**Visit note: small gripper for take-out robots**

The customer builds take-out robots for injection moulding machines. They need a small air-operated angular gripper with two wide, padded jaws. It lifts warm parts and sprues out of the open mould. They would call off about 1,000 a year, at a middle price, and compare offers on data-sheet figures.

**The work**
- Parts are 25 to 30 mm across where gripped, weigh up to 0.25 kg and are soft enough to mark. Hold them by friction against a pull of 5 N.
- A part may sit 1 mm off the gripper's centre. The open jaws must still pass it, and closing must not drag it sideways while the mould holds it.
- Closing torque on each jaw, at its weakest: 0.48 N m at 6 bar and 0.70 N m at 8 bar.
- Closing time at 6 bar: 0.02 s.
- About a million cycles a year.

**Room and mass**
- At most 60 mm wide, 25 mm deep and 120 mm long, hose fitting included, in any jaw position.
- Middle of the grip at least 50 mm from the mounting face.
- At most 80 g, since several hang on one arm.

**What it must fit**
- A 6 mm bracket plate with a 12.5 mm hole, for an M12 × 1.25 thread and nut. Other arms have two M4 screws 16 mm apart.
- One hose of 4 mm bore per gripper, with M5 fittings. Filtered air, normally 6 bar, at most 8. Air on means grip; air off means release.
- The customer's own 4 mm round magnetic cylinder switch, adjustable on site.

**Upkeep**
- Gripping faces wear. An operator must be able to change them by hand at the machine.

**Our side**
We are a small machining shop. We have no roller burnisher, and this volume will not carry expensive tooling.

# The design

## Opening, grip and speed

A 30 mm part standing 1 mm off centre reaches 16 mm to one side. I open the pads to 33 mm, or 16.5 mm a side, which leaves 0.5 mm. Closed, they must go well below 25 mm, so that the jaws can still follow a small part that sits off centre.

The pad's middle sits 24 mm below the jaw's pivot. The required 480 N mm then gives 480 / 24 = 20 N on each pad. The highest load comes at 8 bar with the jaws nearly open, about 35 N on a pad, and I take that as the structure's design load. The pin is worked out below; the jaw's stress at its spring pocket still has to be, before release.

## Two pistons across the body

One piston along the stem would have to share its force between the jaws. To match two 10 mm pistons it needs a bore of about 14 mm and a body 16 mm thick. Over a 26 × 44.5 mm face, those 4 mm add up to 12 g of aluminium, which leaves little or nothing under the 80 g limit. A shared piston would also tie the two jaws together.

I put one 10 mm bore across a body 12 mm thick, with two opposed pistons. Air enters between them and each gets the full force: 78.5 mm² × 0.6 MPa = 47 N at 6 bar, and 63 N at 8 bar. A piston is 7.95 mm long and travels 4.5 mm. With 0.05 mm of play it ends 12.5 mm from the middle, inside the body's half width of 13 mm.

Each piston pushes the tail of a jaw outward, so the pad swings inward. A round of R2.5 on the tail touches the piston's flat end, never more than 1.1 mm off its axis, so the piston is hardly tilted. The lever is 15.6 mm open and 14.4 mm closed. The tails also keep the pistons in, so the bore needs no end caps.

## Jaws that find the part

Gearing the jaws together would centre the part, but a part 1 mm off centre would be dragged while the mould still holds it. I leave the jaws uncoupled. Each turns 17 degrees on its own pin, 8.75 mm from the centre line.

Halfway down their long edges, the pads close from 33 to 18 mm; the hollow between those edges leaves more room for a round part. A 25 mm ball is met at about 12 degrees, and the closed pads would just hold a ball of 21 mm. With a 25 mm ball 1 mm off centre, the far jaw still has about 1.1 mm of reach for the silicone to give. That is why the pads are 5 mm thick. At 4 mm only about 0.1 mm would be left, and 20 N presses silicone in further than that: the far jaw would land on its stop and the nearer one push on alone.

The pins are hardened 3 mm dowels pressed through both cheeks. At 8 bar, closed, one carries 63 N from the piston, 29 N from the pad and 19 N from the spring. That is 111 N, or 8 MPa in double shear.

## One spring through the nose

One hose and release on air-off call for a spring return. A torsion spring round each pin, with three coils of 0.7 mm wire, would take 2.1 mm of the 5.7 mm jaw slot. I use one compression spring from jaw to jaw, 5.5 mm below the pins. It opens both jaws, and their tails push the pistons home.

Deep pockets in the jaws make room for a long, soft spring: 25 active coils of 0.7 mm music wire, 31 mm free. At 2.0 N/mm it gives 12 N at 25.1 mm (open) and 19 N at 21.6 mm (closed). With its two closed end coils it is solid at 27 × 0.7 = 18.9 mm.

At 8.5 mean diameters long it would buckle unguided, so it runs greased through a 5.5 mm hole in the body's web. The closing jaws arch it upward, so that hole sits 0.5 mm higher than the pockets.

The closed torque at 6 bar is 47 × 14.4 = 677 N mm from the piston, less 19 × 6.4 = 122 for the spring and about 75 for friction. That leaves about 480 N mm. At 8 bar the same sum gives about 700.

## Where the jaw slot meets the bore

The jaw slot cuts into both ends of the bore, and its edges would shave a seal's lip on assembly. A relief under each mouth keeps those edges clear of the lip, and 30 degree lead-ins ease the seal into the full bore. With the jaw closed, the lip is still 2.3 mm inside unbroken bore.

## Landing softly

The jaws have metal stops: the tail on the slot's floor when open, the heel on the web when closed. Their faces are cut to within 0.03 mm, and so is the face behind each pad. The general 0.2 mm, where the tail lands, from 8 mm above the pin, could cost 0.2 × 36.5 / 8 = 0.9 mm at the pad's tip, more than a 30 mm part has to spare. To slow the landing, the bought hose barb has a 0.5 mm orifice, which passes roughly 0.2 l/s of free air at 6 bar. The pistons sweep 2 × 78.5 × 4.5 = 0.7 cm³. At the 1.7 bar needed to move the jaws, that is 1.9 cm³ of free air, or about 0.01 s. Filling the stem and hose brings my estimate to 0.02 s.

## Pads that come off by hand

Silicone grips warm plastic without a hard edge, but glued pads could not be changed at the machine. Each 25 × 20 mm pad is 5 mm thick, of about 60 Shore A, and has four headed studs that snap through the jaw's paddle. Its ribbed face is hollowed 0.8 mm across the width, to seat round parts.

## A thousand a year from bar

Dies for the body and jaws would not pay at this volume, and the bore and eyes would need machining anyway.

- **Body:** 6061-T6, milled from flat bar, with the M12 stem turned on it. The bore is fine-bored last to 10.025 mm, and hard anodising closes it to 10 mm. That gives a hard running face without burnishing.
- **Jaws:** 7075-T6, milled and hard anodised. The stronger alloy is for the spring pocket, whose side walls are 0.5 mm. One design serves both sides.
- **Pistons:** turned from brass C360, which runs well on the anodised bore and does not short-circuit a magnet.
- **Pads:** moulded in a simple two-part mould.

The spring is coiled from music wire, with its ends closed and ground. Seals, magnets, dowels, nut, washer and barb are bought.

## Bracket, hose and switch

The stem takes the M12 × 1.25 nut and has the M5 port in its end. Two counterbored holes 16 mm apart take M4 cap screws instead. A 4.2 mm drilling runs down the stem, and a 2.5 mm one leads on into the bore.

The switch slides in a C-slot across the front, beside a rule with 1 mm ticks. A magnet in each piston works it. There is no cable unless the user fits a switch.

## Putting it together

Magnets and seals go into the pistons, and one greased piston goes in from each side. The spring goes into its guide hole. Each jaw, with its pad on, slides in over the spring's end until it lies on the web, and its pin is pressed in flush. Nut, washer and barb follow, the barb locked with anaerobic sealant at 1.5 N m. For service the pins press out again.

## Check against the brief

- **Width and depth:** met, 51 × 20 mm against 60 × 25.
- **Length:** met, 104 mm open and 107 mm closed, when the paddles swing lower; the limit is 120.
- **Reach:** met, 59 mm open, where at least 50 is asked.
- **Mass:** met on estimate. Body and fittings 38 g, jaws with pads 20 g and pistons 7 g make 65 g; I carry 70 g, of the 80 allowed.
- **Part size and 1 mm offset:** the open jaws pass a 30 mm part with 0.5 mm to spare. The part goes in past the pads' tips. There the two stop faces can take 0.06 × 36.5 / 8 = 0.27 mm of that, the pin hole's place 0.14 mm and the face behind the pad 0.03 mm. The spring holds each eye at least 0.02 mm outward on its pin, which gives back 0.02 × 44.5 / 8 = 0.11 mm. That leaves 0.17 mm for the spread of moulded pads, but the anodised skin on these faces takes 0.025 × 36.5 / 8 + 0.01 = 0.12 mm of it: they must be cut deeper by their skin's growth, which the model doesn't do yet. The pads' thickness has no limit in the model either; the pad's drawing must hold it within the 0.17 mm before I can call this met. A 30 mm ball has to sit about 1.2 mm below the pads' middle to clear the nose. Gripping a 25 mm ball 1 mm off centre is to be tested. The far jaw has about 1.1 mm of reach left, or 0.8 mm with its stop at the worst end of its limits. Silicone of 60 Shore A has a modulus of about 3.5 MPa, or 3.5 / 0.75 = 4.7 MPa in contact. In a deep block of it, 20 N would sink the ball (0.75 × 20 / (4.7 × √12.5))^(2/3) = 0.9 mm; with metal 4.2 mm behind the face I expect about 0.6 mm, and a little more for the ribs. At 8 bar, 29 N makes that 0.6 × (29 / 20)^(2/3) = 0.8 mm before the ribs, which uses up the worst-case reach: the jaws need more closing swing, or firmer pads, before release. If the pads give more than the reach, the far jaw lands on its stop and the nearer jaw pushes on alone. Nothing in the gripper pulls a held part to the middle, but the nearer jaw pushes on it alone until the other arrives; that too is to be tested. Once the part is free of the mould, only friction stops it drifting sideways with the jaws.
- **Torque:** 0.48 and 0.70 N m by calculation, with no reserve; to be tested. If friction takes more than I allow, the bore must grow.
- **Payload:** to be tested. The tilted pads push a round part toward the body. With 5 N added that way, it needs a friction coefficient of (8.2 + 5) / 39.2 = 0.34. A flat-sided part touches only near the tips, where the grip falls to about 13 N a pad.
- **Closing time:** my estimate is the full 0.02 s; to be tested, and the orifice opened up if it is slower.
- **A million cycles a year:** to be tested. The spring's fatigue margin is thin when the jaws run empty from stop to stop. Its wire then goes between about 410 and 660 MPa, which I must check against EN 13906-1 before release.
- **Marking of soft parts:** to be tested.
- **Bracket, screws, hose and switch:** they fit. On the M4 screws the nut comes off, and the arm's plate must end above the paddles, which stand 4 mm proud of the body's back. The switch signal is to be tested, and one switch reports only one jaw.
- **Pad change by hand:** it needs no tool or glue; the effort of pressing four heads through the paddle is to be tested.
- **Price:** not costed.

One weak spot I can't accept: the part drops if the air fails, and could hit someone. Before release I must agree two things with the customer: a non-return valve ahead of the robot's air valve, timed to see how long it keeps the grip with the supply shut, and with a vent to let the trapped air out before a pad is changed; and a guard that keeps people out from under the part in case a hose bursts or the robot's valve loses its current. The model doesn't have the non-return valve, its vent or the guard.

Three more weak spots stay open. At 2.5 bar the jaws still close, but with only about 4 N a pad, so I must ask the customer to set a least pressure for lifting. The spring leaves about 4 N to push each piston home against an estimated 2 to 3 N of seal drag; I must measure that drag, and find a lighter-running seal if it is higher. A spare barb must have the same orifice, or the jaws land too hard: the spare-parts list has to name it.

design.py (build123d, millimetres) builds the pieces and their assembly, and ends with product, the parts list, where each made piece names the folder of its shop programs. Its other words: bodies: what moves as one, the first standing still; joins: how the copies of a body hold; joints: a tree, each at 0 in the pose drawn; stops: copies that meet at the end of a range; followers: pushed along until they touch; springs: their two ends; order: each copy with the way it comes from, and how far; show: about six seconds of the product at work; stands: false if it is held, hung or bolted down; mounted: what a wall, door or bench holds; part_of: the larger machine; carries: the load of its use; yearly: how many are made in a year; spec: the ratings, loads, sizes and flows of such a product; drives: what moves each axis; tools: tool points with their payload; tolerances: datums, sizes and fits that matter, by piece.

FILE: design.py
"""Mini single-acting angular air gripper with widened, padded jaws.

Air drives two opposed pistons apart in one cross bore. Each pushes the tail of a jaw outward, so that
its pad swings inward. One spring, through the nose from jaw to jaw, opens them and pushes the pistons home.
As on other sprue grippers, no gear couples the jaws: they settle on a part where the mould holds it.
"""
from math import cos, pi, radians, sin, tan

from build123d import *


# Body. Origin in the middle of its top face; a "drop" is measured down from there.
BODY_W, BODY_T, BODY_L = 26, 12, 44.5
NOSE_R = 6
BODY_CHAMFER = 0.5
LEAD = 0.3  # lead-in at the mouth of a hole, and on the edges of fork and arm
COAT = 0.025  # hard anodising, half of which grows outward: it closes a hole or slot by this much
STEM_D, STEM_PITCH, STEM_L = 12, 1.25, 18  # M12 x 1.25, for a bracket with a 12.5 hole
STEM_FOOT, STEM_CHAMFER = 2, 0.9
HEAD_PITCH, HEAD_DROP, HEAD_D = 16, 4.7, 4.3
HEAD_CBORE_D, HEAD_CBORE_DEPTH, HEAD_CHAMFER = 7.3, 4.4, 0.1  # for ISO 4762 M4 cap screws, whose heads float as far as their shanks
CENTRE_D, CENTRE_DROP = 7, 30.5
SENSOR_D, SENSOR_THROAT = 4.3, 3  # standard C-slot for a 4 mm round cylinder switch (SMC D-M9, Festo SMT-10), which its screw jacks against the lips
SENSOR_MOUTH, SENSOR_END_D = 4, 5  # its width on the front and on the sides, reached by chamfers
SENSOR_DROP, SENSOR_Y = 12.5, -3.5
RULE_HALF, TICK_PITCH, TICK_DEPTH = 12, 1, 0.15
TICK_SHORT, TICK_LONG, TICK_LONG_EVERY = 2, 3, 5
BORE_D, BORE_DROP = 10, 20.5  # H7 once it is hard anodised
BORE_LEAD_ANGLE = 30  # leads the seal's lip in
SCOOP_D, SCOOP_SINK, SCOOP_X = 9, 0.9, 9.5  # relief under the bore where the jaw slot opens it: the lip passes clear of the slot's edges
PIN_D, PIN_X, PIN_DROP = 3, 8.75, 35
PIN_HOLE_D = 2.98  # reamed H7 and left bare, 0.012 to 0.028 tight on an ISO 8734 3 m6 dowel
SLOT_W = 5.7
SLOT_BAND = 0.02  # plus or minus, on the cheeks and on the arm between them
SLOT_FLOOR_X, SLOT_LAND = 9.6, (25.5, 27)  # the land on which the open jaw's tail lies
SLOT_R = 12.5  # the slot's floor is swept by a disc cutter
STOP_FROM, STOP_TO = 5.5, 8.7  # the land that stops the closed jaw, along its heel from the pin
STOP_BAND = 0.03  # plus or minus, on the faces of body and jaw that meet when a jaw lands
PORT_D, PORT_PITCH, PORT_DEPTH = 5, 0.8, 8  # M5 air port
GALLERY_D, GALLERY_DROP = 4.2, 8.5  # air way down the stem
FEED_D, FEED_Y = 2.5, 0.7  # air way into the bore, set back behind the sensor slot
GUIDE_D, GUIDE_RISE = 5.5, 0.5  # cross hole that guides the spring, set high because the closing jaws arch it upward

# Jaw. Origin on its pin, +x outward, drawn open.
SWING = 17  # the pads' hollows close on a ball of 21
OPEN_GAP = 33
ARM_T = 5.55  # 0.1 of side play is left once arm and slot are anodised
EYE_D, BOSS_R = 3.07, 3.2  # 0.04 to 0.05 of play on the dowel once the eye is hard anodised
JAW_L = 36.5  # pin to tip
PADDLE_W, PADDLE_T, PADDLE_CHAMFER = 20, 4, 0.3
NECK_R = 0.75
CRANK_TOP, CRANK_UNDER, CRANK_SLOPE = 4.25, 10, 11
CRANK_R, SHOULDER_R = 3.5, 1.8
HEEL_LEAN, HEEL_R = 22, 1.5
TAIL_BEND, TAIL_LEAN, TAIL_BEND_R, TAIL_TIP_R = 5, 10, 20, 1.1
CAM_R, CAM_RISE, CAM_FLANK = 2.5, 15.6, 35  # the round on the tail that the piston pushes
RELIEF_R, BOSS_LEAN = 3.5, 35  # inner edge of the tail
SEAT_D, SEAT_X, SEAT_DROP = 4.55, 3.8, 5.5  # pocket for the spring's end, deep so that the spring is long
SEAT_FIT, SEAT_POSITION = "JS10", 0.1  # the widest spring slides in it once it is anodised, and its side walls stay even
STUD_PITCH_L, STUD_PITCH_W = 11.5, 9.5
STUD_CBORE_D = 6.5
STUD_HOLE_D, STUD_CBORE_DEPTH = 4, 2.2

# Pad. Origin in the middle of its back, the ribs toward +z.
PAD_L, PAD_T, PAD_CORNER_R = 25, 5, 0.8  # thick enough for the far jaw to reach a part of 25 that sits 1 off centre; about 60 Shore A
PAD_HOLLOW = 0.8
RIBS, RIB_DEPTH, RIB_GAP = 13, 0.35, 1.2
STUD_D, STUD_PRELOAD = 3.9, 0.15  # the neck is this much short, and draws the pad onto its seat
STUD_HEAD_D, STUD_TIP_D, STUD_TIP_R = 4.9, 4.2, 0.5

# Piston. Origin on its inner end, +z outward.
PISTON_D, PISTON_L, PISTON_CHAMFER = 9.95, 7.95, 0.3
PISTON_BAND = 0.03  # plus or minus, on its length
PISTON_PLAY = 0.05  # of each piston from the middle, so that the open jaws rest on the body
BUMPER_D, BUMPER_L = 6.5, 0.4  # keeps room for the air between the pistons
GROOVE_D, GROOVE_FROM, GROOVE_W = 6, 1.7, 2.8  # for a 10 x 6 x 2.55 pneumatic lip seal
POCKET_D, POCKET_DEPTH = 4.1, 6.4
MAGNET_D, MAGNET_L = 4, 3  # read by a switch in the sensor slot
SEAL_L, SEAL_LIP, SEAL_HEEL_PLAY, SEAL_CUP = 2.55, 0.45, 0.25, 1.1
SEAL_FLARE_IN, SEAL_FLARE_OUT = 0.2, 0.12  # the lips are squeezed 14% together

# Spring, of music wire EN 10270-1 DH, preset, to EN 15800 grade 1. It runs greased in the jaws' seats and the body's guide hole.
SPRING_D, SPRING_WIRE, SPRING_COILS, SPRING_FREE = 4.35, 0.7, 25, 31

# Bought fittings
NUT_AF, NUT_T, NUT_LIFT, NUT_CHAMFER_ANGLE = 17, 5, 6.5, 40
WASHER_D, WASHER_BORE, WASHER_T = 10, 5.3, 1
BARB_AF, BARB_HEX_H, BARB_TURN, BARB_CHAMFER_ANGLE = 9, 3, 40, 30
BARB_NECK_D, BARB_RIDGE_D, BARB_TIP_D = 4.2, 4.8, 3.6  # for a hose of 4 mm bore
BARB_NECK_L, BARB_RIDGE_L = 2.8, 3.8
BARB_THREAD_L, BARB_BORE = 7, 2.5
ORIFICE_D, ORIFICE_L = 0.5, 1  # flow reducer inside the barb's hexagon: it sets the closing time, and the jaws land softly
PIN_LEAD, PIN_LEAD_ANGLE, PIN_END_R = 0.5, 15, 0.24  # ISO 8734
HEX_FACE = 0.94  # the round face of a hexagon, as a share of its width across flats

# Ratings
WORK_BAR, MOST_BAR = 6, 8
JAW_TORQUE = {WORK_BAR: 480, MOST_BAR: 700}  # N mm on each jaw when closed, where it is least, after spring and friction
MOST_GRIP = 35  # N on each pad
CLOSING_SECONDS = 0.02
PAYLOAD_KG, PAYLOAD_NEWTONS = 0.25, 5  # held by friction, at twice its weight

# Worked out
TOP_Z = JAW_L + PIN_DROP
BORE_Z, PIN_Z = TOP_Z - BORE_DROP, TOP_Z - PIN_DROP
BACK_X = BODY_W / 2 - PIN_X  # the open jaw's back is flush with the body's side
PADDLE_IN = OPEN_GAP / 2 + PAD_T - PIN_X
PADDLE_OUT = PADDLE_IN + PADDLE_T
PADDLE_TOP = CRANK_UNDER + NECK_R
PAD_DROP = JAW_L - PAD_L / 2
CAM_X = PISTON_PLAY + PISTON_L + CAM_R - PIN_X
BORE_CUT_D = BORE_D + COAT
SPRING_Z, SPRING_FITTED = PIN_Z - SEAT_DROP, 2 * (PIN_X + SEAT_X)
GUIDE_DROP = PIN_DROP + SEAT_DROP - GUIDE_RISE
PISTON_FORCE = {bar: round(pi * BORE_D**2 / 4 * bar / 10) for bar in (WORK_BAR, MOST_BAR)}
HEAD_HOLES = [(side * HEAD_PITCH / 2, -HEAD_DROP) for side in (-1, 1)]
PIN_HOLES = [(side * PIN_X, -PIN_DROP) for side in (-1, 1)]
TICKS = [(k * TICK_PITCH, TICK_SHORT if k % TICK_LONG_EVERY else TICK_LONG) for k in range(-RULE_HALF, RULE_HALF + 1)]
RULE_Z = -SENSOR_DROP - SENSOR_MOUTH / 2
STUDS = [(a * STUD_PITCH_L / 2, b * STUD_PITCH_W / 2) for a, b in ((-1, -1), (1, -1), (1, 1), (-1, 1))]

UP = (Align.CENTER, Align.CENTER, Align.MIN)
DOWN = (Align.CENTER, Align.CENTER, Align.MAX)


def slope(degrees):
    return tan(radians(degrees))


def stroke(swing):
    """How far a piston travels to turn its jaw by so many degrees."""
    return CAM_X * (cos(radians(swing)) - 1) + CAM_RISE * sin(radians(swing))


def boss_edge(lean, z):
    """The x at height z of a line that touches the jaw's boss on its inner side and leans outward going up."""
    return -BOSS_R / cos(radians(lean)) + z * slope(lean)


def stop_point(along):
    """The point of the body that the closed right jaw's heel touches, so far along the heel from the pin."""
    lean = radians(HEEL_LEAN - SWING)
    return (PIN_X - BOSS_R * cos(lean) + along * sin(lean), -PIN_DROP - BOSS_R * sin(lean) - along * cos(lean))


def body_outline():
    with BuildSketch() as outline:
        Rectangle(BODY_W, BODY_L, align=(Align.CENTER, Align.MAX))
        fillet(outline.vertices().group_by(Axis.Y)[0], NOSE_R)
    return outline.sketch


def slot_outline():
    """What the jaw slot takes out between the cheeks: both sides, and across the nose."""
    land_top, land_end = [(SLOT_FLOOR_X, -drop) for drop in SLOT_LAND]
    run_out = (SLOT_FLOOR_X + SLOT_R, land_top[1] + SLOT_R)
    stop_top, stop_end = stop_point(STOP_FROM), stop_point(STOP_TO)
    with BuildSketch() as outline:
        with BuildLine():
            RadiusArc(land_top, run_out, SLOT_R)
            Line(land_top, land_end)
            RadiusArc(stop_top, land_end, SLOT_R)
            Polyline(stop_top, stop_end, (0, stop_end[1]), (0, -BODY_L - 1), (run_out[0], -BODY_L - 1), run_out)
        make_face()
        mirror(about=Plane.YZ)
    return outline.sketch


def jaw_outline():
    """The jaw seen along its pin. Its corners (x, z, radius) run from the paddle's tip up the back and down the inside."""
    rest_x = SLOT_FLOOR_X - PIN_X
    cam_corner = CAM_X - CAM_R / cos(radians(CAM_FLANK))
    tip_z = (BACK_X - cam_corner + TAIL_BEND * slope(TAIL_LEAN) + CAM_RISE * slope(CAM_FLANK)) / (slope(TAIL_LEAN) + slope(CAM_FLANK))
    knee_z = (boss_edge(-HEEL_LEAN, 0) - boss_edge(BOSS_LEAN, 0)) / (slope(BOSS_LEAN) + slope(HEEL_LEAN))
    corners = [
        (PADDLE_OUT, -JAW_L, 0),
        (PADDLE_OUT, -CRANK_TOP - (PADDLE_OUT - BACK_X) * slope(CRANK_SLOPE), SHOULDER_R),  # shoulder
        (BACK_X, -CRANK_TOP, CRANK_R),
        (BACK_X, TAIL_BEND, TAIL_BEND_R),
        (BACK_X - (tip_z - TAIL_BEND) * slope(TAIL_LEAN), tip_z, TAIL_TIP_R),  # tail
        (cam_corner, CAM_RISE, CAM_R),  # cam
        (rest_x, CAM_RISE - (rest_x - cam_corner) / slope(CAM_FLANK), RELIEF_R),  # open stop
        (rest_x, (rest_x - boss_edge(BOSS_LEAN, 0)) / slope(BOSS_LEAN), RELIEF_R),
        (boss_edge(BOSS_LEAN, knee_z), knee_z, BOSS_R),  # boss
        (boss_edge(-HEEL_LEAN, -CRANK_UNDER), -CRANK_UNDER, HEEL_R),  # heel, the closed stop
        (PADDLE_IN, -CRANK_UNDER, NECK_R),
        (PADDLE_IN, -JAW_L, 0),
    ]
    with BuildSketch() as outline:
        Polygon(*[corner[:2] for corner in corners], align=None)
        for x, z, radius in corners:
            if radius:
                fillet(outline.vertices().sort_by_distance((x, z, 0))[0], radius)
    return outline.sketch


def fork_rim():
    """The body's outline from one mouth of the bore round the nose to the other."""
    with BuildLine() as rim:
        FilletPolyline((BODY_W / 2, -BORE_DROP), (BODY_W / 2, -BODY_L), (-BODY_W / 2, -BODY_L), (-BODY_W / 2, -BORE_DROP), radius=NOSE_R)
    return rim.wire()


def arm_rim():
    """The jaw's outline from the boss over the tail to the shoulder."""
    above_heel = jaw_outline().edges().filter_by(lambda edge: edge.center().Y > -BOSS_R - edge.center().X / 2)
    return Wire(above_heel.filter_by_position(Axis.X, -JAW_L, PADDLE_IN))


def make_body():
    front = Plane.XZ.offset(BODY_T / 2)
    back = Plane((0, BODY_T / 2, 0), x_dir=(-1, 0, 0), z_dir=(0, 1, 0))
    sides = [Plane((side * BODY_W / 2, 0, 0), x_dir=(0, 0, 1), z_dir=(side, 0, 0)) for side in (-1, 1)]
    with BuildPart() as body:
        extrude(Plane.XZ * body_outline(), amount=BODY_T / 2, both=True)
        rims = body.faces().filter_by(Axis.Y).edges()
        chamfer(rims.filter_by_position(Axis.Z, -BODY_L - 1, -1), BODY_CHAMFER)

        # stem, port and air ways
        Cylinder(STEM_D / 2, STEM_L, align=UP)
        chamfer(body.edges().group_by(Axis.Z)[-1], STEM_CHAMFER)
        with Locations((0, 0, STEM_L)):
            CounterSinkHole(PORT_D / 2, PORT_D / 2 + LEAD, PORT_DEPTH, 90)
            Hole(GALLERY_D / 2, STEM_L + GALLERY_DROP)
        with Locations((0, FEED_Y, 0)):
            Cylinder(FEED_D / 2, BORE_DROP, align=DOWN, mode=Mode.SUBTRACT)

        # cylinder bore, with a lead-in at each mouth and a second one where each scoop ends
        with Locations(*sides):
            with Locations((-BORE_DROP, 0)):
                CounterSinkHole(BORE_CUT_D / 2, BORE_D / 2 + LEAD, BODY_W, 2 * BORE_LEAD_ANGLE)
            with Locations((-BORE_DROP - SCOOP_SINK, 0)):
                Hole(SCOOP_D / 2, BODY_W / 2 - SCOOP_X)
            with Locations((-BORE_DROP - SCOOP_SINK, 0, SCOOP_X - BODY_W / 2)):
                Cone(SCOOP_D / 2 - SCOOP_SINK, SCOOP_D / 2, SCOOP_SINK / slope(BORE_LEAD_ANGLE), align=DOWN, mode=Mode.SUBTRACT)

        # sensor slot
        with Locations(*[Pos(Y=SENSOR_Y, Z=-SENSOR_DROP) * side.location for side in sides]):
            CounterSinkHole(SENSOR_D / 2, SENSOR_END_D / 2, BODY_W, 90)
        with BuildSketch(Plane.YZ.shift_origin((0, -BODY_T / 2, -SENSOR_DROP))):
            Rectangle(BODY_T / 2 + SENSOR_Y, SENSOR_THROAT, align=(Align.MIN, Align.CENTER))
            Polygon((0, -SENSOR_MOUTH / 2), (SENSOR_MOUTH / 2, 0), (0, SENSOR_MOUTH / 2), align=None)
        extrude(amount=BODY_W, both=True, mode=Mode.SUBTRACT)

        # jaw slot, and the lead-in on the inner edges of its cheeks
        extrude(Plane.XZ * slot_outline(), amount=SLOT_W / 2, both=True, mode=Mode.SUBTRACT)
        with BuildSketch(Plane((BODY_W / 2, 0, -BORE_DROP), x_dir=(0, -1, 0), z_dir=(0, 0, -1))):
            Trapezoid(SLOT_W + 5 * LEAD, 3 * LEAD, 45)
        sweep(path=Plane.XZ * fork_rim(), mode=Mode.SUBTRACT)

        # the spring's guide hole, through the web between the jaws
        with Locations(sides[0]):
            with Locations((-GUIDE_DROP, 0)):
                Hole(GUIDE_D / 2, BODY_W)

        # mounting holes and pin holes
        with Locations(front):
            with Locations(*HEAD_HOLES):
                CounterSinkHole(HEAD_CBORE_D / 2, HEAD_CBORE_D / 2 + HEAD_CHAMFER, HEAD_CBORE_DEPTH, 90)
        with Locations(back):
            with Locations(*HEAD_HOLES):
                CounterSinkHole(HEAD_D / 2, HEAD_D / 2 + LEAD, BODY_T, 90)
        with Locations(front, back):
            with Locations((0, -CENTRE_DROP)):
                CounterSinkHole(CENTRE_D / 2, CENTRE_D / 2 + LEAD, BODY_T, 90)
            with Locations(*PIN_HOLES):
                CounterSinkHole(PIN_HOLE_D / 2, PIN_HOLE_D / 2 + LEAD, BODY_T, 90)

        # the rule by which the switch is set: V-cut ticks
        for x, length in TICKS:
            with BuildSketch(Plane.XY.offset(RULE_Z + TICK_DEPTH)):
                Polygon((x - TICK_DEPTH, -BODY_T / 2), (x + TICK_DEPTH, -BODY_T / 2), (x, TICK_DEPTH - BODY_T / 2), align=None)
            extrude(amount=-length - TICK_DEPTH, mode=Mode.SUBTRACT)
    return body.part


def make_jaw():
    with BuildPart() as jaw:
        extrude(Plane.XZ * jaw_outline(), amount=PADDLE_W / 2, both=True)

        # the arm is thinned from both sides above the paddle
        with BuildSketch(Plane.YZ) as flanks:
            with Locations((ARM_T / 2, -PADDLE_TOP)):
                Rectangle(PADDLE_W, JAW_L, align=(Align.MIN, Align.MIN))
            fillet(flanks.vertices().sort_by_distance((0, -JAW_L, 0))[0], NECK_R)
            mirror(about=Plane.YZ)
        extrude(amount=JAW_L, both=True, mode=Mode.SUBTRACT)
        outer = jaw.faces().sort_by(Axis.X)[-1].edges()
        chamfer(outer.filter_by_position(Axis.Z, -JAW_L - 1, -PADDLE_TOP - 1), PADDLE_CHAMFER)

        # the arm's edges are chamfered, and lead it into the fork
        for side in (-1, 1):
            with BuildSketch():
                with Locations((BACK_X, side * ARM_T / 2)):
                    RegularPolygon(LEAD, 4)
            sweep(path=Plane.XZ * arm_rim(), mode=Mode.SUBTRACT)

        # eye, spring seat and the holes for the pad's studs
        with Locations(Plane.XZ.offset(ARM_T / 2), Plane.ZX.offset(ARM_T / 2)):
            CounterSinkHole(EYE_D / 2, EYE_D / 2 + LEAD, ARM_T, 90)
        with Locations(Plane((SEAT_X, 0, -SEAT_DROP), z_dir=(-1, 0, 0))):
            Cylinder(SEAT_D / 2, SEAT_X + BOSS_R, align=UP, mode=Mode.SUBTRACT)
        chamfer(jaw.edges(Select.LAST).filter_by(GeomType.ELLIPSE), LEAD)
        with Locations(Plane((PADDLE_OUT, 0, -PAD_DROP), x_dir=(0, 0, 1), z_dir=(1, 0, 0))):
            with Locations(*STUDS):
                CounterBoreHole(STUD_HOLE_D / 2, STUD_CBORE_D / 2, STUD_CBORE_DEPTH, PADDLE_T)
        with Locations(Plane((PADDLE_IN, 0, -PAD_DROP), x_dir=(0, 0, 1), z_dir=(-1, 0, 0))):
            with Locations(*STUDS):
                CounterSinkHole(STUD_HOLE_D / 2, STUD_HOLE_D / 2 + LEAD, PADDLE_T, 90)
    return jaw.part


def make_pad():
    hollow_r = ((PADDLE_W / 2) ** 2 + PAD_HOLLOW**2) / (2 * PAD_HOLLOW)
    crest = PAD_T - PAD_HOLLOW
    rib_pitch = PAD_L / RIBS
    neck = PADDLE_T - STUD_CBORE_DEPTH - STUD_PRELOAD
    with BuildPart() as pad:
        with BuildSketch():
            RectangleRounded(PAD_L, PADDLE_W, PAD_CORNER_R)
        extrude(amount=PAD_T + RIB_DEPTH)

        # the hollow, ribbed face
        with BuildSketch(Plane.XZ):
            with Locations((0, crest)):
                Rectangle(2 * PAD_L, PAD_T, align=(Align.CENTER, Align.MIN))
                with GridLocations(rib_pitch, 0, RIBS - 1, 1):
                    Polygon((-RIB_GAP / 2, 0), (0, -RIB_DEPTH), (RIB_GAP / 2, 0), align=None)
        revolve(axis=Axis((0, 0, crest + hollow_r), (1, 0, 0)), mode=Mode.SUBTRACT)

        # headed studs that snap through the paddle
        with Locations(*STUDS):
            Cylinder(STUD_D / 2, neck, align=DOWN)
            with Locations((0, 0, -neck)):
                Cone(STUD_TIP_D / 2, STUD_HEAD_D / 2, PADDLE_T - neck, align=DOWN)
        fillet(pad.edges().group_by(Axis.Z)[0], STUD_TIP_R)
    return pad.part


def make_piston():
    with BuildPart() as piston:
        with Locations((0, 0, BUMPER_L)):
            Cylinder(PISTON_D / 2, PISTON_L - BUMPER_L, align=UP)
        chamfer(piston.edges().filter_by(GeomType.CIRCLE), PISTON_CHAMFER)
        Cylinder(BUMPER_D / 2, BUMPER_L, align=UP)
        with BuildSketch(Plane.XZ):
            with Locations((GROOVE_D / 2, GROOVE_FROM)):
                Rectangle(PISTON_D, GROOVE_W, align=(Align.MIN, Align.MIN))
        revolve(axis=Axis.Z, mode=Mode.SUBTRACT)
        with Locations(Rot(X=180)):
            CounterSinkHole(POCKET_D / 2, POCKET_D / 2 + LEAD, POCKET_DEPTH, 90)
    return piston.part


def make_piston_seal():
    """A U-cup with its lips at z = 0, drawn free: they stand into the bore and the groove's floor."""
    inner, outer = GROOVE_D / 2, BORE_D / 2
    middle = (inner + outer) / 2
    with BuildPart() as seal:
        with BuildSketch(Plane.XZ):
            Polygon((inner - SEAL_FLARE_IN, 0), (inner - SEAL_FLARE_IN + SEAL_LIP, 0), (middle - SEAL_LIP / 2, SEAL_CUP),
                    (middle + SEAL_LIP / 2, SEAL_CUP), (outer + SEAL_FLARE_OUT - SEAL_LIP, 0), (outer + SEAL_FLARE_OUT, 0),
                    (outer - SEAL_HEEL_PLAY, SEAL_CUP), (outer - SEAL_HEEL_PLAY, SEAL_L), (inner, SEAL_L), (inner, SEAL_CUP), align=None)
        revolve(axis=Axis.Z)
    return seal.part


def make_magnet():
    with BuildPart() as magnet:
        Cylinder(MAGNET_D / 2, MAGNET_L, align=UP)
        fillet(magnet.edges().filter_by(GeomType.CIRCLE), MAGNET_D / 20)
    return magnet.part


def make_spring():
    with BuildPart() as spring:
        with BuildSketch():
            Circle(SPRING_D / 2)
            Circle(SPRING_D / 2 - SPRING_WIRE, mode=Mode.SUBTRACT)
        extrude(amount=SPRING_FITTED)
    return spring.part


def make_pivot_pin():
    with BuildPart() as pin:
        with Locations((0, 0, PIN_LEAD)):
            Cylinder(PIN_D / 2, BODY_T - PIN_LEAD, align=UP)
        fillet(pin.edges().sort_by(Axis.Z)[-1], PIN_END_R)
        Cone(PIN_D / 2 - PIN_LEAD * slope(PIN_LEAD_ANGLE), PIN_D / 2, PIN_LEAD, align=UP)
    return pin.part


def hexagon(across_flats, height, chamfer_angle):
    """A hexagon from z = 0 up, its corners turned off on both faces."""
    face_r, corner_r = HEX_FACE * across_flats / 2, 0.6 * across_flats
    rise = (corner_r - face_r) * slope(chamfer_angle)
    with BuildPart() as blank:
        with BuildSketch(Plane.XZ):
            Polygon((0, 0), (face_r, 0), (corner_r, rise), (corner_r, height - rise), (face_r, height), (0, height), align=None)
        revolve(axis=Axis.Z)
        with BuildSketch():
            RegularPolygon(across_flats / 2, 6, major_radius=False)
        extrude(amount=height, mode=Mode.INTERSECT)
    return blank.part


def make_lock_nut():
    blank = hexagon(NUT_AF, NUT_T, NUT_CHAMFER_ANGLE)
    with BuildPart() as nut:
        add(blank)
        with Locations(Pos(Z=NUT_T), Rot(X=180)):
            CounterSinkHole(STEM_D / 2, STEM_D / 2 + LEAD, NUT_T, 90)
    return nut.part


def make_sealing_washer():
    with BuildPart() as washer:
        with BuildSketch():
            Circle(WASHER_D / 2)
            Circle(WASHER_BORE / 2, mode=Mode.SUBTRACT)
        extrude(amount=WASHER_T)
    return washer.part


def make_hose_barb():
    blank = hexagon(BARB_AF, BARB_HEX_H, BARB_CHAMFER_ANGLE)
    with BuildPart() as barb:
        add(blank)
        Cylinder(PORT_D / 2, BARB_THREAD_L, align=DOWN)
        chamfer(barb.edges().group_by(Axis.Z)[0], PORT_PITCH / 2)
        with Locations((0, 0, BARB_HEX_H)):
            Cylinder(BARB_NECK_D / 2, BARB_NECK_L, align=UP)
        for k, end_d in enumerate((BARB_NECK_D, BARB_TIP_D)):
            with Locations((0, 0, BARB_HEX_H + BARB_NECK_L + k * BARB_RIDGE_L)):
                Cone(BARB_RIDGE_D / 2, end_d / 2, BARB_RIDGE_L, align=UP)

        # drilled from both ends, with the orifice in the web between
        with Locations((0, 0, ORIFICE_L)):
            Cylinder(BARB_BORE / 2, BARB_HEX_H + BARB_NECK_L + 2 * BARB_RIDGE_L, align=UP, mode=Mode.SUBTRACT)
        Cylinder(BARB_BORE / 2, BARB_THREAD_L, align=DOWN, mode=Mode.SUBTRACT)
        Hole(ORIFICE_D / 2)
    return barb.part


if __name__ == "__main__":
    jaw, pad, pin = make_jaw(), make_pad(), make_pivot_pin()
    piston, seal, magnet = make_piston(), make_piston_seal(), make_magnet()
    sides = [Rot(Z=0), Rot(Z=180)]  # right, left
    pivots = [side * Pos(PIN_X, 0, PIN_Z) for side in sides]
    bores = [side * Pos(PISTON_PLAY, 0, BORE_Z) * Rot(Y=90) for side in sides]
    assembly = Compound(children=[
        Pos(Z=TOP_Z) * make_body(),  # Body-1
        *[pivot * jaw for pivot in pivots],  # Jaw
        *[pivot * Pos(PADDLE_IN, 0, -PAD_DROP) * Rot(Y=-90) * pad for pivot in pivots],  # Pad
        *[Pos(pivot.position) * Pos(Y=BODY_T / 2) * Rot(X=90) * pin for pivot in pivots],  # Pivot pin
        *[bore * piston for bore in bores],  # Piston
        *[bore * Pos(Z=GROOVE_FROM + GROOVE_W - SEAL_L) * seal for bore in bores],  # Piston seal
        *[bore * Pos(Z=POCKET_DEPTH - MAGNET_L) * magnet for bore in bores],  # Magnet
        Pos(-SPRING_FITTED / 2, 0, SPRING_Z) * Rot(Y=90) * make_spring(),  # Spring-1
        Pos(Z=TOP_Z + NUT_LIFT) * make_lock_nut(),  # Lock nut-1
        Pos(Z=TOP_Z + STEM_L) * make_sealing_washer(),  # Sealing washer-1
        Pos(Z=TOP_Z + STEM_L + WASHER_T) * Rot(Z=BARB_TURN) * make_hose_barb(),  # Hose barb-1
    ])

SIDES = [("right", 1, 1), ("left", -1, 2)]  # name, way along x, number of its copies
BARB_TOP = TOP_Z + STEM_L + WASHER_T + BARB_HEX_H + BARB_NECK_L + 2 * BARB_RIDGE_L
STROKE = stroke(SWING)
GRIP_SWINGS = (10, 4)  # bring the pads' middles within 25 and 30 of each other
ANODISED = "#948784 anodised aluminium"

# Supply: filtered air at 2.5 to 8 bar from the robot's 3/2 valve, through the hose barb. It has no electric part.
product = {
    "name": "Mini pneumatic angular gripper",
    "yearly": 1000,
    "pieces": {
        "Body": {"folder": "body", "material": "aluminium 6061-T6", "finish": ANODISED, "threads": [
            {"male": True, "d": STEM_D, "pitch": STEM_PITCH, "from": [0, 0, STEM_L], "to": [0, 0, STEM_FOOT]},
            {"male": False, "d": PORT_D, "pitch": PORT_PITCH, "from": [0, 0, STEM_L], "to": [0, 0, STEM_L - PORT_DEPTH]}]},
        "Jaw": {"folder": "jaw", "material": "aluminium 7075-T6", "finish": ANODISED},
        "Pad": {"folder": "pad", "material": "silicone", "finish": "#241cb4 silicone"},
        "Piston": {"folder": "piston", "material": "brass C360", "finish": "brass"},
        "Spring": {"folder": "spring", "material": "spring steel", "finish": "blackened steel"},
        "Piston seal": {"bought": "pneumatic piston lip seal 10 x 6 x 2.55, NBR U-cup, 10 bar", "material": "rubber NBR", "finish": "black rubber", "grams": 0.12},
        "Magnet": {"bought": f"MAGNET {MAGNET_D}x{MAGNET_L}"},
        "Pivot pin": {"bought": "hardened dowel pin 3 m6 x 12, steel, ISO 8734", "material": "hardened steel, 60 HRC", "finish": "ground steel", "grams": 0.67},
        "Lock nut": {"bought": "thin hexagon nut M12x1.25, hexagon 17, 5 thick, nickel-plated steel", "material": "steel", "finish": "nickel", "grams": 5.2,
                     "threads": [{"male": False, "d": STEM_D, "pitch": STEM_PITCH, "from": [0, 0, 0], "to": [0, 0, NUT_T]}]},
        "Sealing washer": {"bought": "plastic washer M5, 5.3 x 10 x 1, nylon", "material": "PA6", "finish": "#b8504e plastic", "grams": 0.06},
        "Hose barb": {"bought": f"short two-ridge hose barb M5 x 7 with a {ORIFICE_D} mm restrictor orifice, hexagon 9, for hose of 4 mm bore, nickel-plated brass, 10 bar", "material": "brass", "finish": "nickel", "grams": 3.3,
                      "threads": [{"male": True, "d": PORT_D, "pitch": PORT_PITCH, "from": [0, 0, 0], "to": [0, 0, -BARB_THREAD_L]}]},
    },
    "bodies": {
        "body": ["Body-1"],  # the lock nut counts with it, but runs free on the stem until it clamps the robot's bracket
        **{f"{side} piston": [f"Piston-{n}", f"Piston seal-{n}", f"Magnet-{n}"] for side, _, n in SIDES},
        **{f"{side} jaw": [f"Jaw-{n}", f"Pad-{n}"] for side, _, n in SIDES},
    },
    "joins": [join for _, _, n in SIDES for join in (
        [f"Pivot pin-{n}", "Body-1", "press"], [f"Pad-{n}", f"Jaw-{n}", "snap"], [f"Magnet-{n}", f"Piston-{n}", "glue"])],
    "joints": [joint for side, way, _ in SIDES for joint in (
        {"name": f"{side} piston", "type": "slide", "on": "body", "moves": f"{side} piston", "at": [way * PISTON_L / 2, 0, BORE_Z], "axis": [way, 0, 0], "range": [0, STROKE]},
        {"name": f"{side} jaw", "type": "hinge", "on": "body", "moves": f"{side} jaw", "at": [way * PIN_X, 0, PIN_Z], "axis": [0, way, 0], "range": [0, SWING]})],
    "followers": [{"joint": f"{side} jaw", "between": [f"Jaw-{n}", f"Piston-{n}"], "toward": -1} for side, _, n in SIDES],
    # Both ends of a piston's stroke are set by its jaw landing on the body; at home the pistons are still 0.1 apart
    "stops": [stop for side, _, n in SIDES for stop in (
        {"joint": f"{side} piston", "at": 0, "between": [f"Piston-{n}", f"Piston-{3 - n}"]},
        {"joint": f"{side} piston", "at": STROKE, "between": [f"Piston-{n}", f"Jaw-{n}"]},
        {"joint": f"{side} jaw", "at": 0, "between": [f"Jaw-{n}", "Body-1"]},
        {"joint": f"{side} jaw", "at": SWING, "between": [f"Jaw-{n}", "Body-1"]})],
    "springs": [{"copy": "Spring-1", "from": ["left jaw", [-SPRING_FITTED / 2, 0, SPRING_Z]], "to": ["right jaw", [SPRING_FITTED / 2, 0, SPRING_Z]]}],
    # One air chamber drives both pistons, and only outward: the spring brings them back
    "drives": [{"joint": f"{side} piston", "by": ["Body-1", f"Piston-{n}"], "rated": PISTON_FORCE[WORK_BAR], "peak": PISTON_FORCE[MOST_BAR],
                "speed": round(STROKE / CLOSING_SECONDS), "brake": False} for side, _, n in SIDES],
    "tools": [{"on": "Body-1", "at": [0, 0, PIN_Z - PAD_DROP], "payload_kg": PAYLOAD_KG}],  # the point between the pads, which carry the load
    "carries": [{"on": ["Pad-1", "Pad-2"], "newtons": PAYLOAD_NEWTONS}],
    "order": [
        {"put": ["Body-1"]},
        *[step for side, way, n in SIDES for step in (
            {"group": f"{side} piston", "steps": [
                {"put": [f"Piston-{n}"]},
                {"put": [f"Magnet-{n}"], "from": [-way, 0, 0], "travel": 10},
                {"put": [f"Piston seal-{n}"], "from": [-way, 0, 0], "travel": 8}]},
            {"put": [f"@{side} piston"], "from": [way, 0, 0], "travel": 20})],  # bore and seal greased
        {"put": ["Spring-1"], "from": [1, 0, 0], "travel": 30},  # greased, into its guide hole
        *[step for side, way, n in SIDES for step in (
            {"group": f"{side} jaw", "steps": [
                {"put": [f"Jaw-{n}"]},
                {"put": [f"Pad-{n}"], "from": [-way, 0, 0], "travel": 20}]},  # seat, eye and cam greased
            {"put": [f"@{side} jaw"], "from": [way, 0, 0], "travel": 15},  # until tail and boss lie on the web: the pin's taper then finds the eye
            {"put": [f"Pivot pin-{n}"], "from": [0, -1, 0], "travel": 15})],  # pressed flush, the back on a flat anvil
        {"put": ["Lock nut-1"], "from": [0, 0, 1], "travel": 15},
        {"put": ["Sealing washer-1"], "from": [0, 0, 1], "travel": 5},
        {"put": ["Hose barb-1"], "from": [0, 0, 1], "travel": 10},  # locked with anaerobic sealant, at 1.5 N m
    ],
    "show": [{"move": {f"{side} piston": stroke(swing) for side, _, _ in SIDES}, "seconds": seconds}
             for grip in (SWING, *GRIP_SWINGS) for swing, seconds in ((grip, 0.8), (grip, 0.4), (0, 0.8))],
    # Sizes as cut. The bore and the jaws' eyes are then hard anodised, and run on that skin.
    # The heel and the land that stops it slope: a note on each drawing holds them to STOP_BAND too.
    # The jaw's note also holds the face behind the pad to STOP_BAND, measured from the eye.
    "tolerances": {
        "Body": {"general": "ISO 2768-mK", "datums": [[0, -BODY_T / 2, -PIN_DROP - SEAT_DROP], [BODY_W / 2, 0, -HEAD_DROP], [HEAD_PITCH / 2, 0, 0]],
                 "features": [{"at": [0, 0, -BORE_DROP], "d": BORE_CUT_D, "size": "H7", "ra": 0.4},
                              *[{"at": [x, side * BODY_T / 3, z], "d": PIN_HOLE_D, "size": "H7", "position": 0.05} for x, z in PIN_HOLES for side in (-1, 1)],
                              *[{"at": [PIN_X + BOSS_R, side * SLOT_W / 2, -PIN_DROP], "place": SLOT_BAND} for side in (-1, 1)],
                              *[{"at": [side * SLOT_FLOOR_X, 0, 0.5 - SLOT_LAND[1]], "place": STOP_BAND} for side in (-1, 1)]]},
        "Jaw": {"general": "ISO 2768-mK", "datums": [[BOSS_R, -ARM_T / 2, 0], [0, 0, 0], [PADDLE_OUT, 0, -PAD_DROP]],
                "features": [{"at": [0, 0, 0], "d": EYE_D, "size": "H7", "ra": 0.8}, {"at": [BOSS_R, ARM_T / 2, 0], "place": SLOT_BAND},
                             {"at": [SLOT_FLOOR_X - PIN_X, 0, PIN_DROP - SLOT_LAND[1] + 1], "place": STOP_BAND},
                             {"at": [SEAT_X / 2, 0, -SEAT_DROP], "d": SEAT_D, "size": SEAT_FIT, "position": SEAT_POSITION}]},
        "Piston": {"general": "ISO 2768-fH", "datums": [[PISTON_D / 3, 0, PISTON_L], [PISTON_D / 2, 0, PISTON_L - 1]],
                   "features": [{"at": [PISTON_D / 2, 0, PISTON_L - 1], "size": "h8", "ra": 0.8},
                                {"at": [PISTON_D / 2, 0, GROOVE_FROM - 0.5], "size": "h8", "ra": 0.8},
                                {"at": [GROOVE_D / 2, 0, GROOVE_FROM + GROOVE_W / 2], "size": "h9", "position": 0.05, "ra": 0.8},
                                {"at": [BUMPER_D / 2 - LEAD, 0, 0], "place": PISTON_BAND}]},
    },
    "stands": False,
    "mounted": ["Body-1"],  # in the robot's bracket, which the lock nut draws onto the body's top face
    "part_of": "take-out robot",
    "spec": {
        "size": [2 * (PIN_X + PADDLE_OUT), PADDLE_W, BARB_TOP],
        "grams": 70,
        "mates": [["Body-1", "M12x1.25"], ["Body-1", "M5"], ["Body-1", f"holes {HEAD_PITCH}"]],
        "work": [{"drive": f"{side} piston", "by": "fluid", "out": f"{side} jaw", "travel": SWING, "newtons": torque, "rated": PISTON_FORCE[bar]}
                 for side, _, _ in SIDES for bar, torque in JAW_TORQUE.items()],
        "loads": [{"in": "Body-1", "bar": MOST_BAR},
                  *[{"on": f"Pad-{n}", "newtons": MOST_GRIP, "way": [way, 0, 0], "at": [way * OPEN_GAP / 2, 0, PIN_Z - PAD_DROP]} for _, way, n in SIDES]],
        # The air has no outlet: its way ends between the pistons, and it leaves again through the barb
        "flows": [{"of": "air", "bar": MOST_BAR, "in": [0, 0, BARB_TOP - 1], "out": [0, 0, BORE_Z + BORE_D / 2 - 1], "bore": 2}],
    },
}
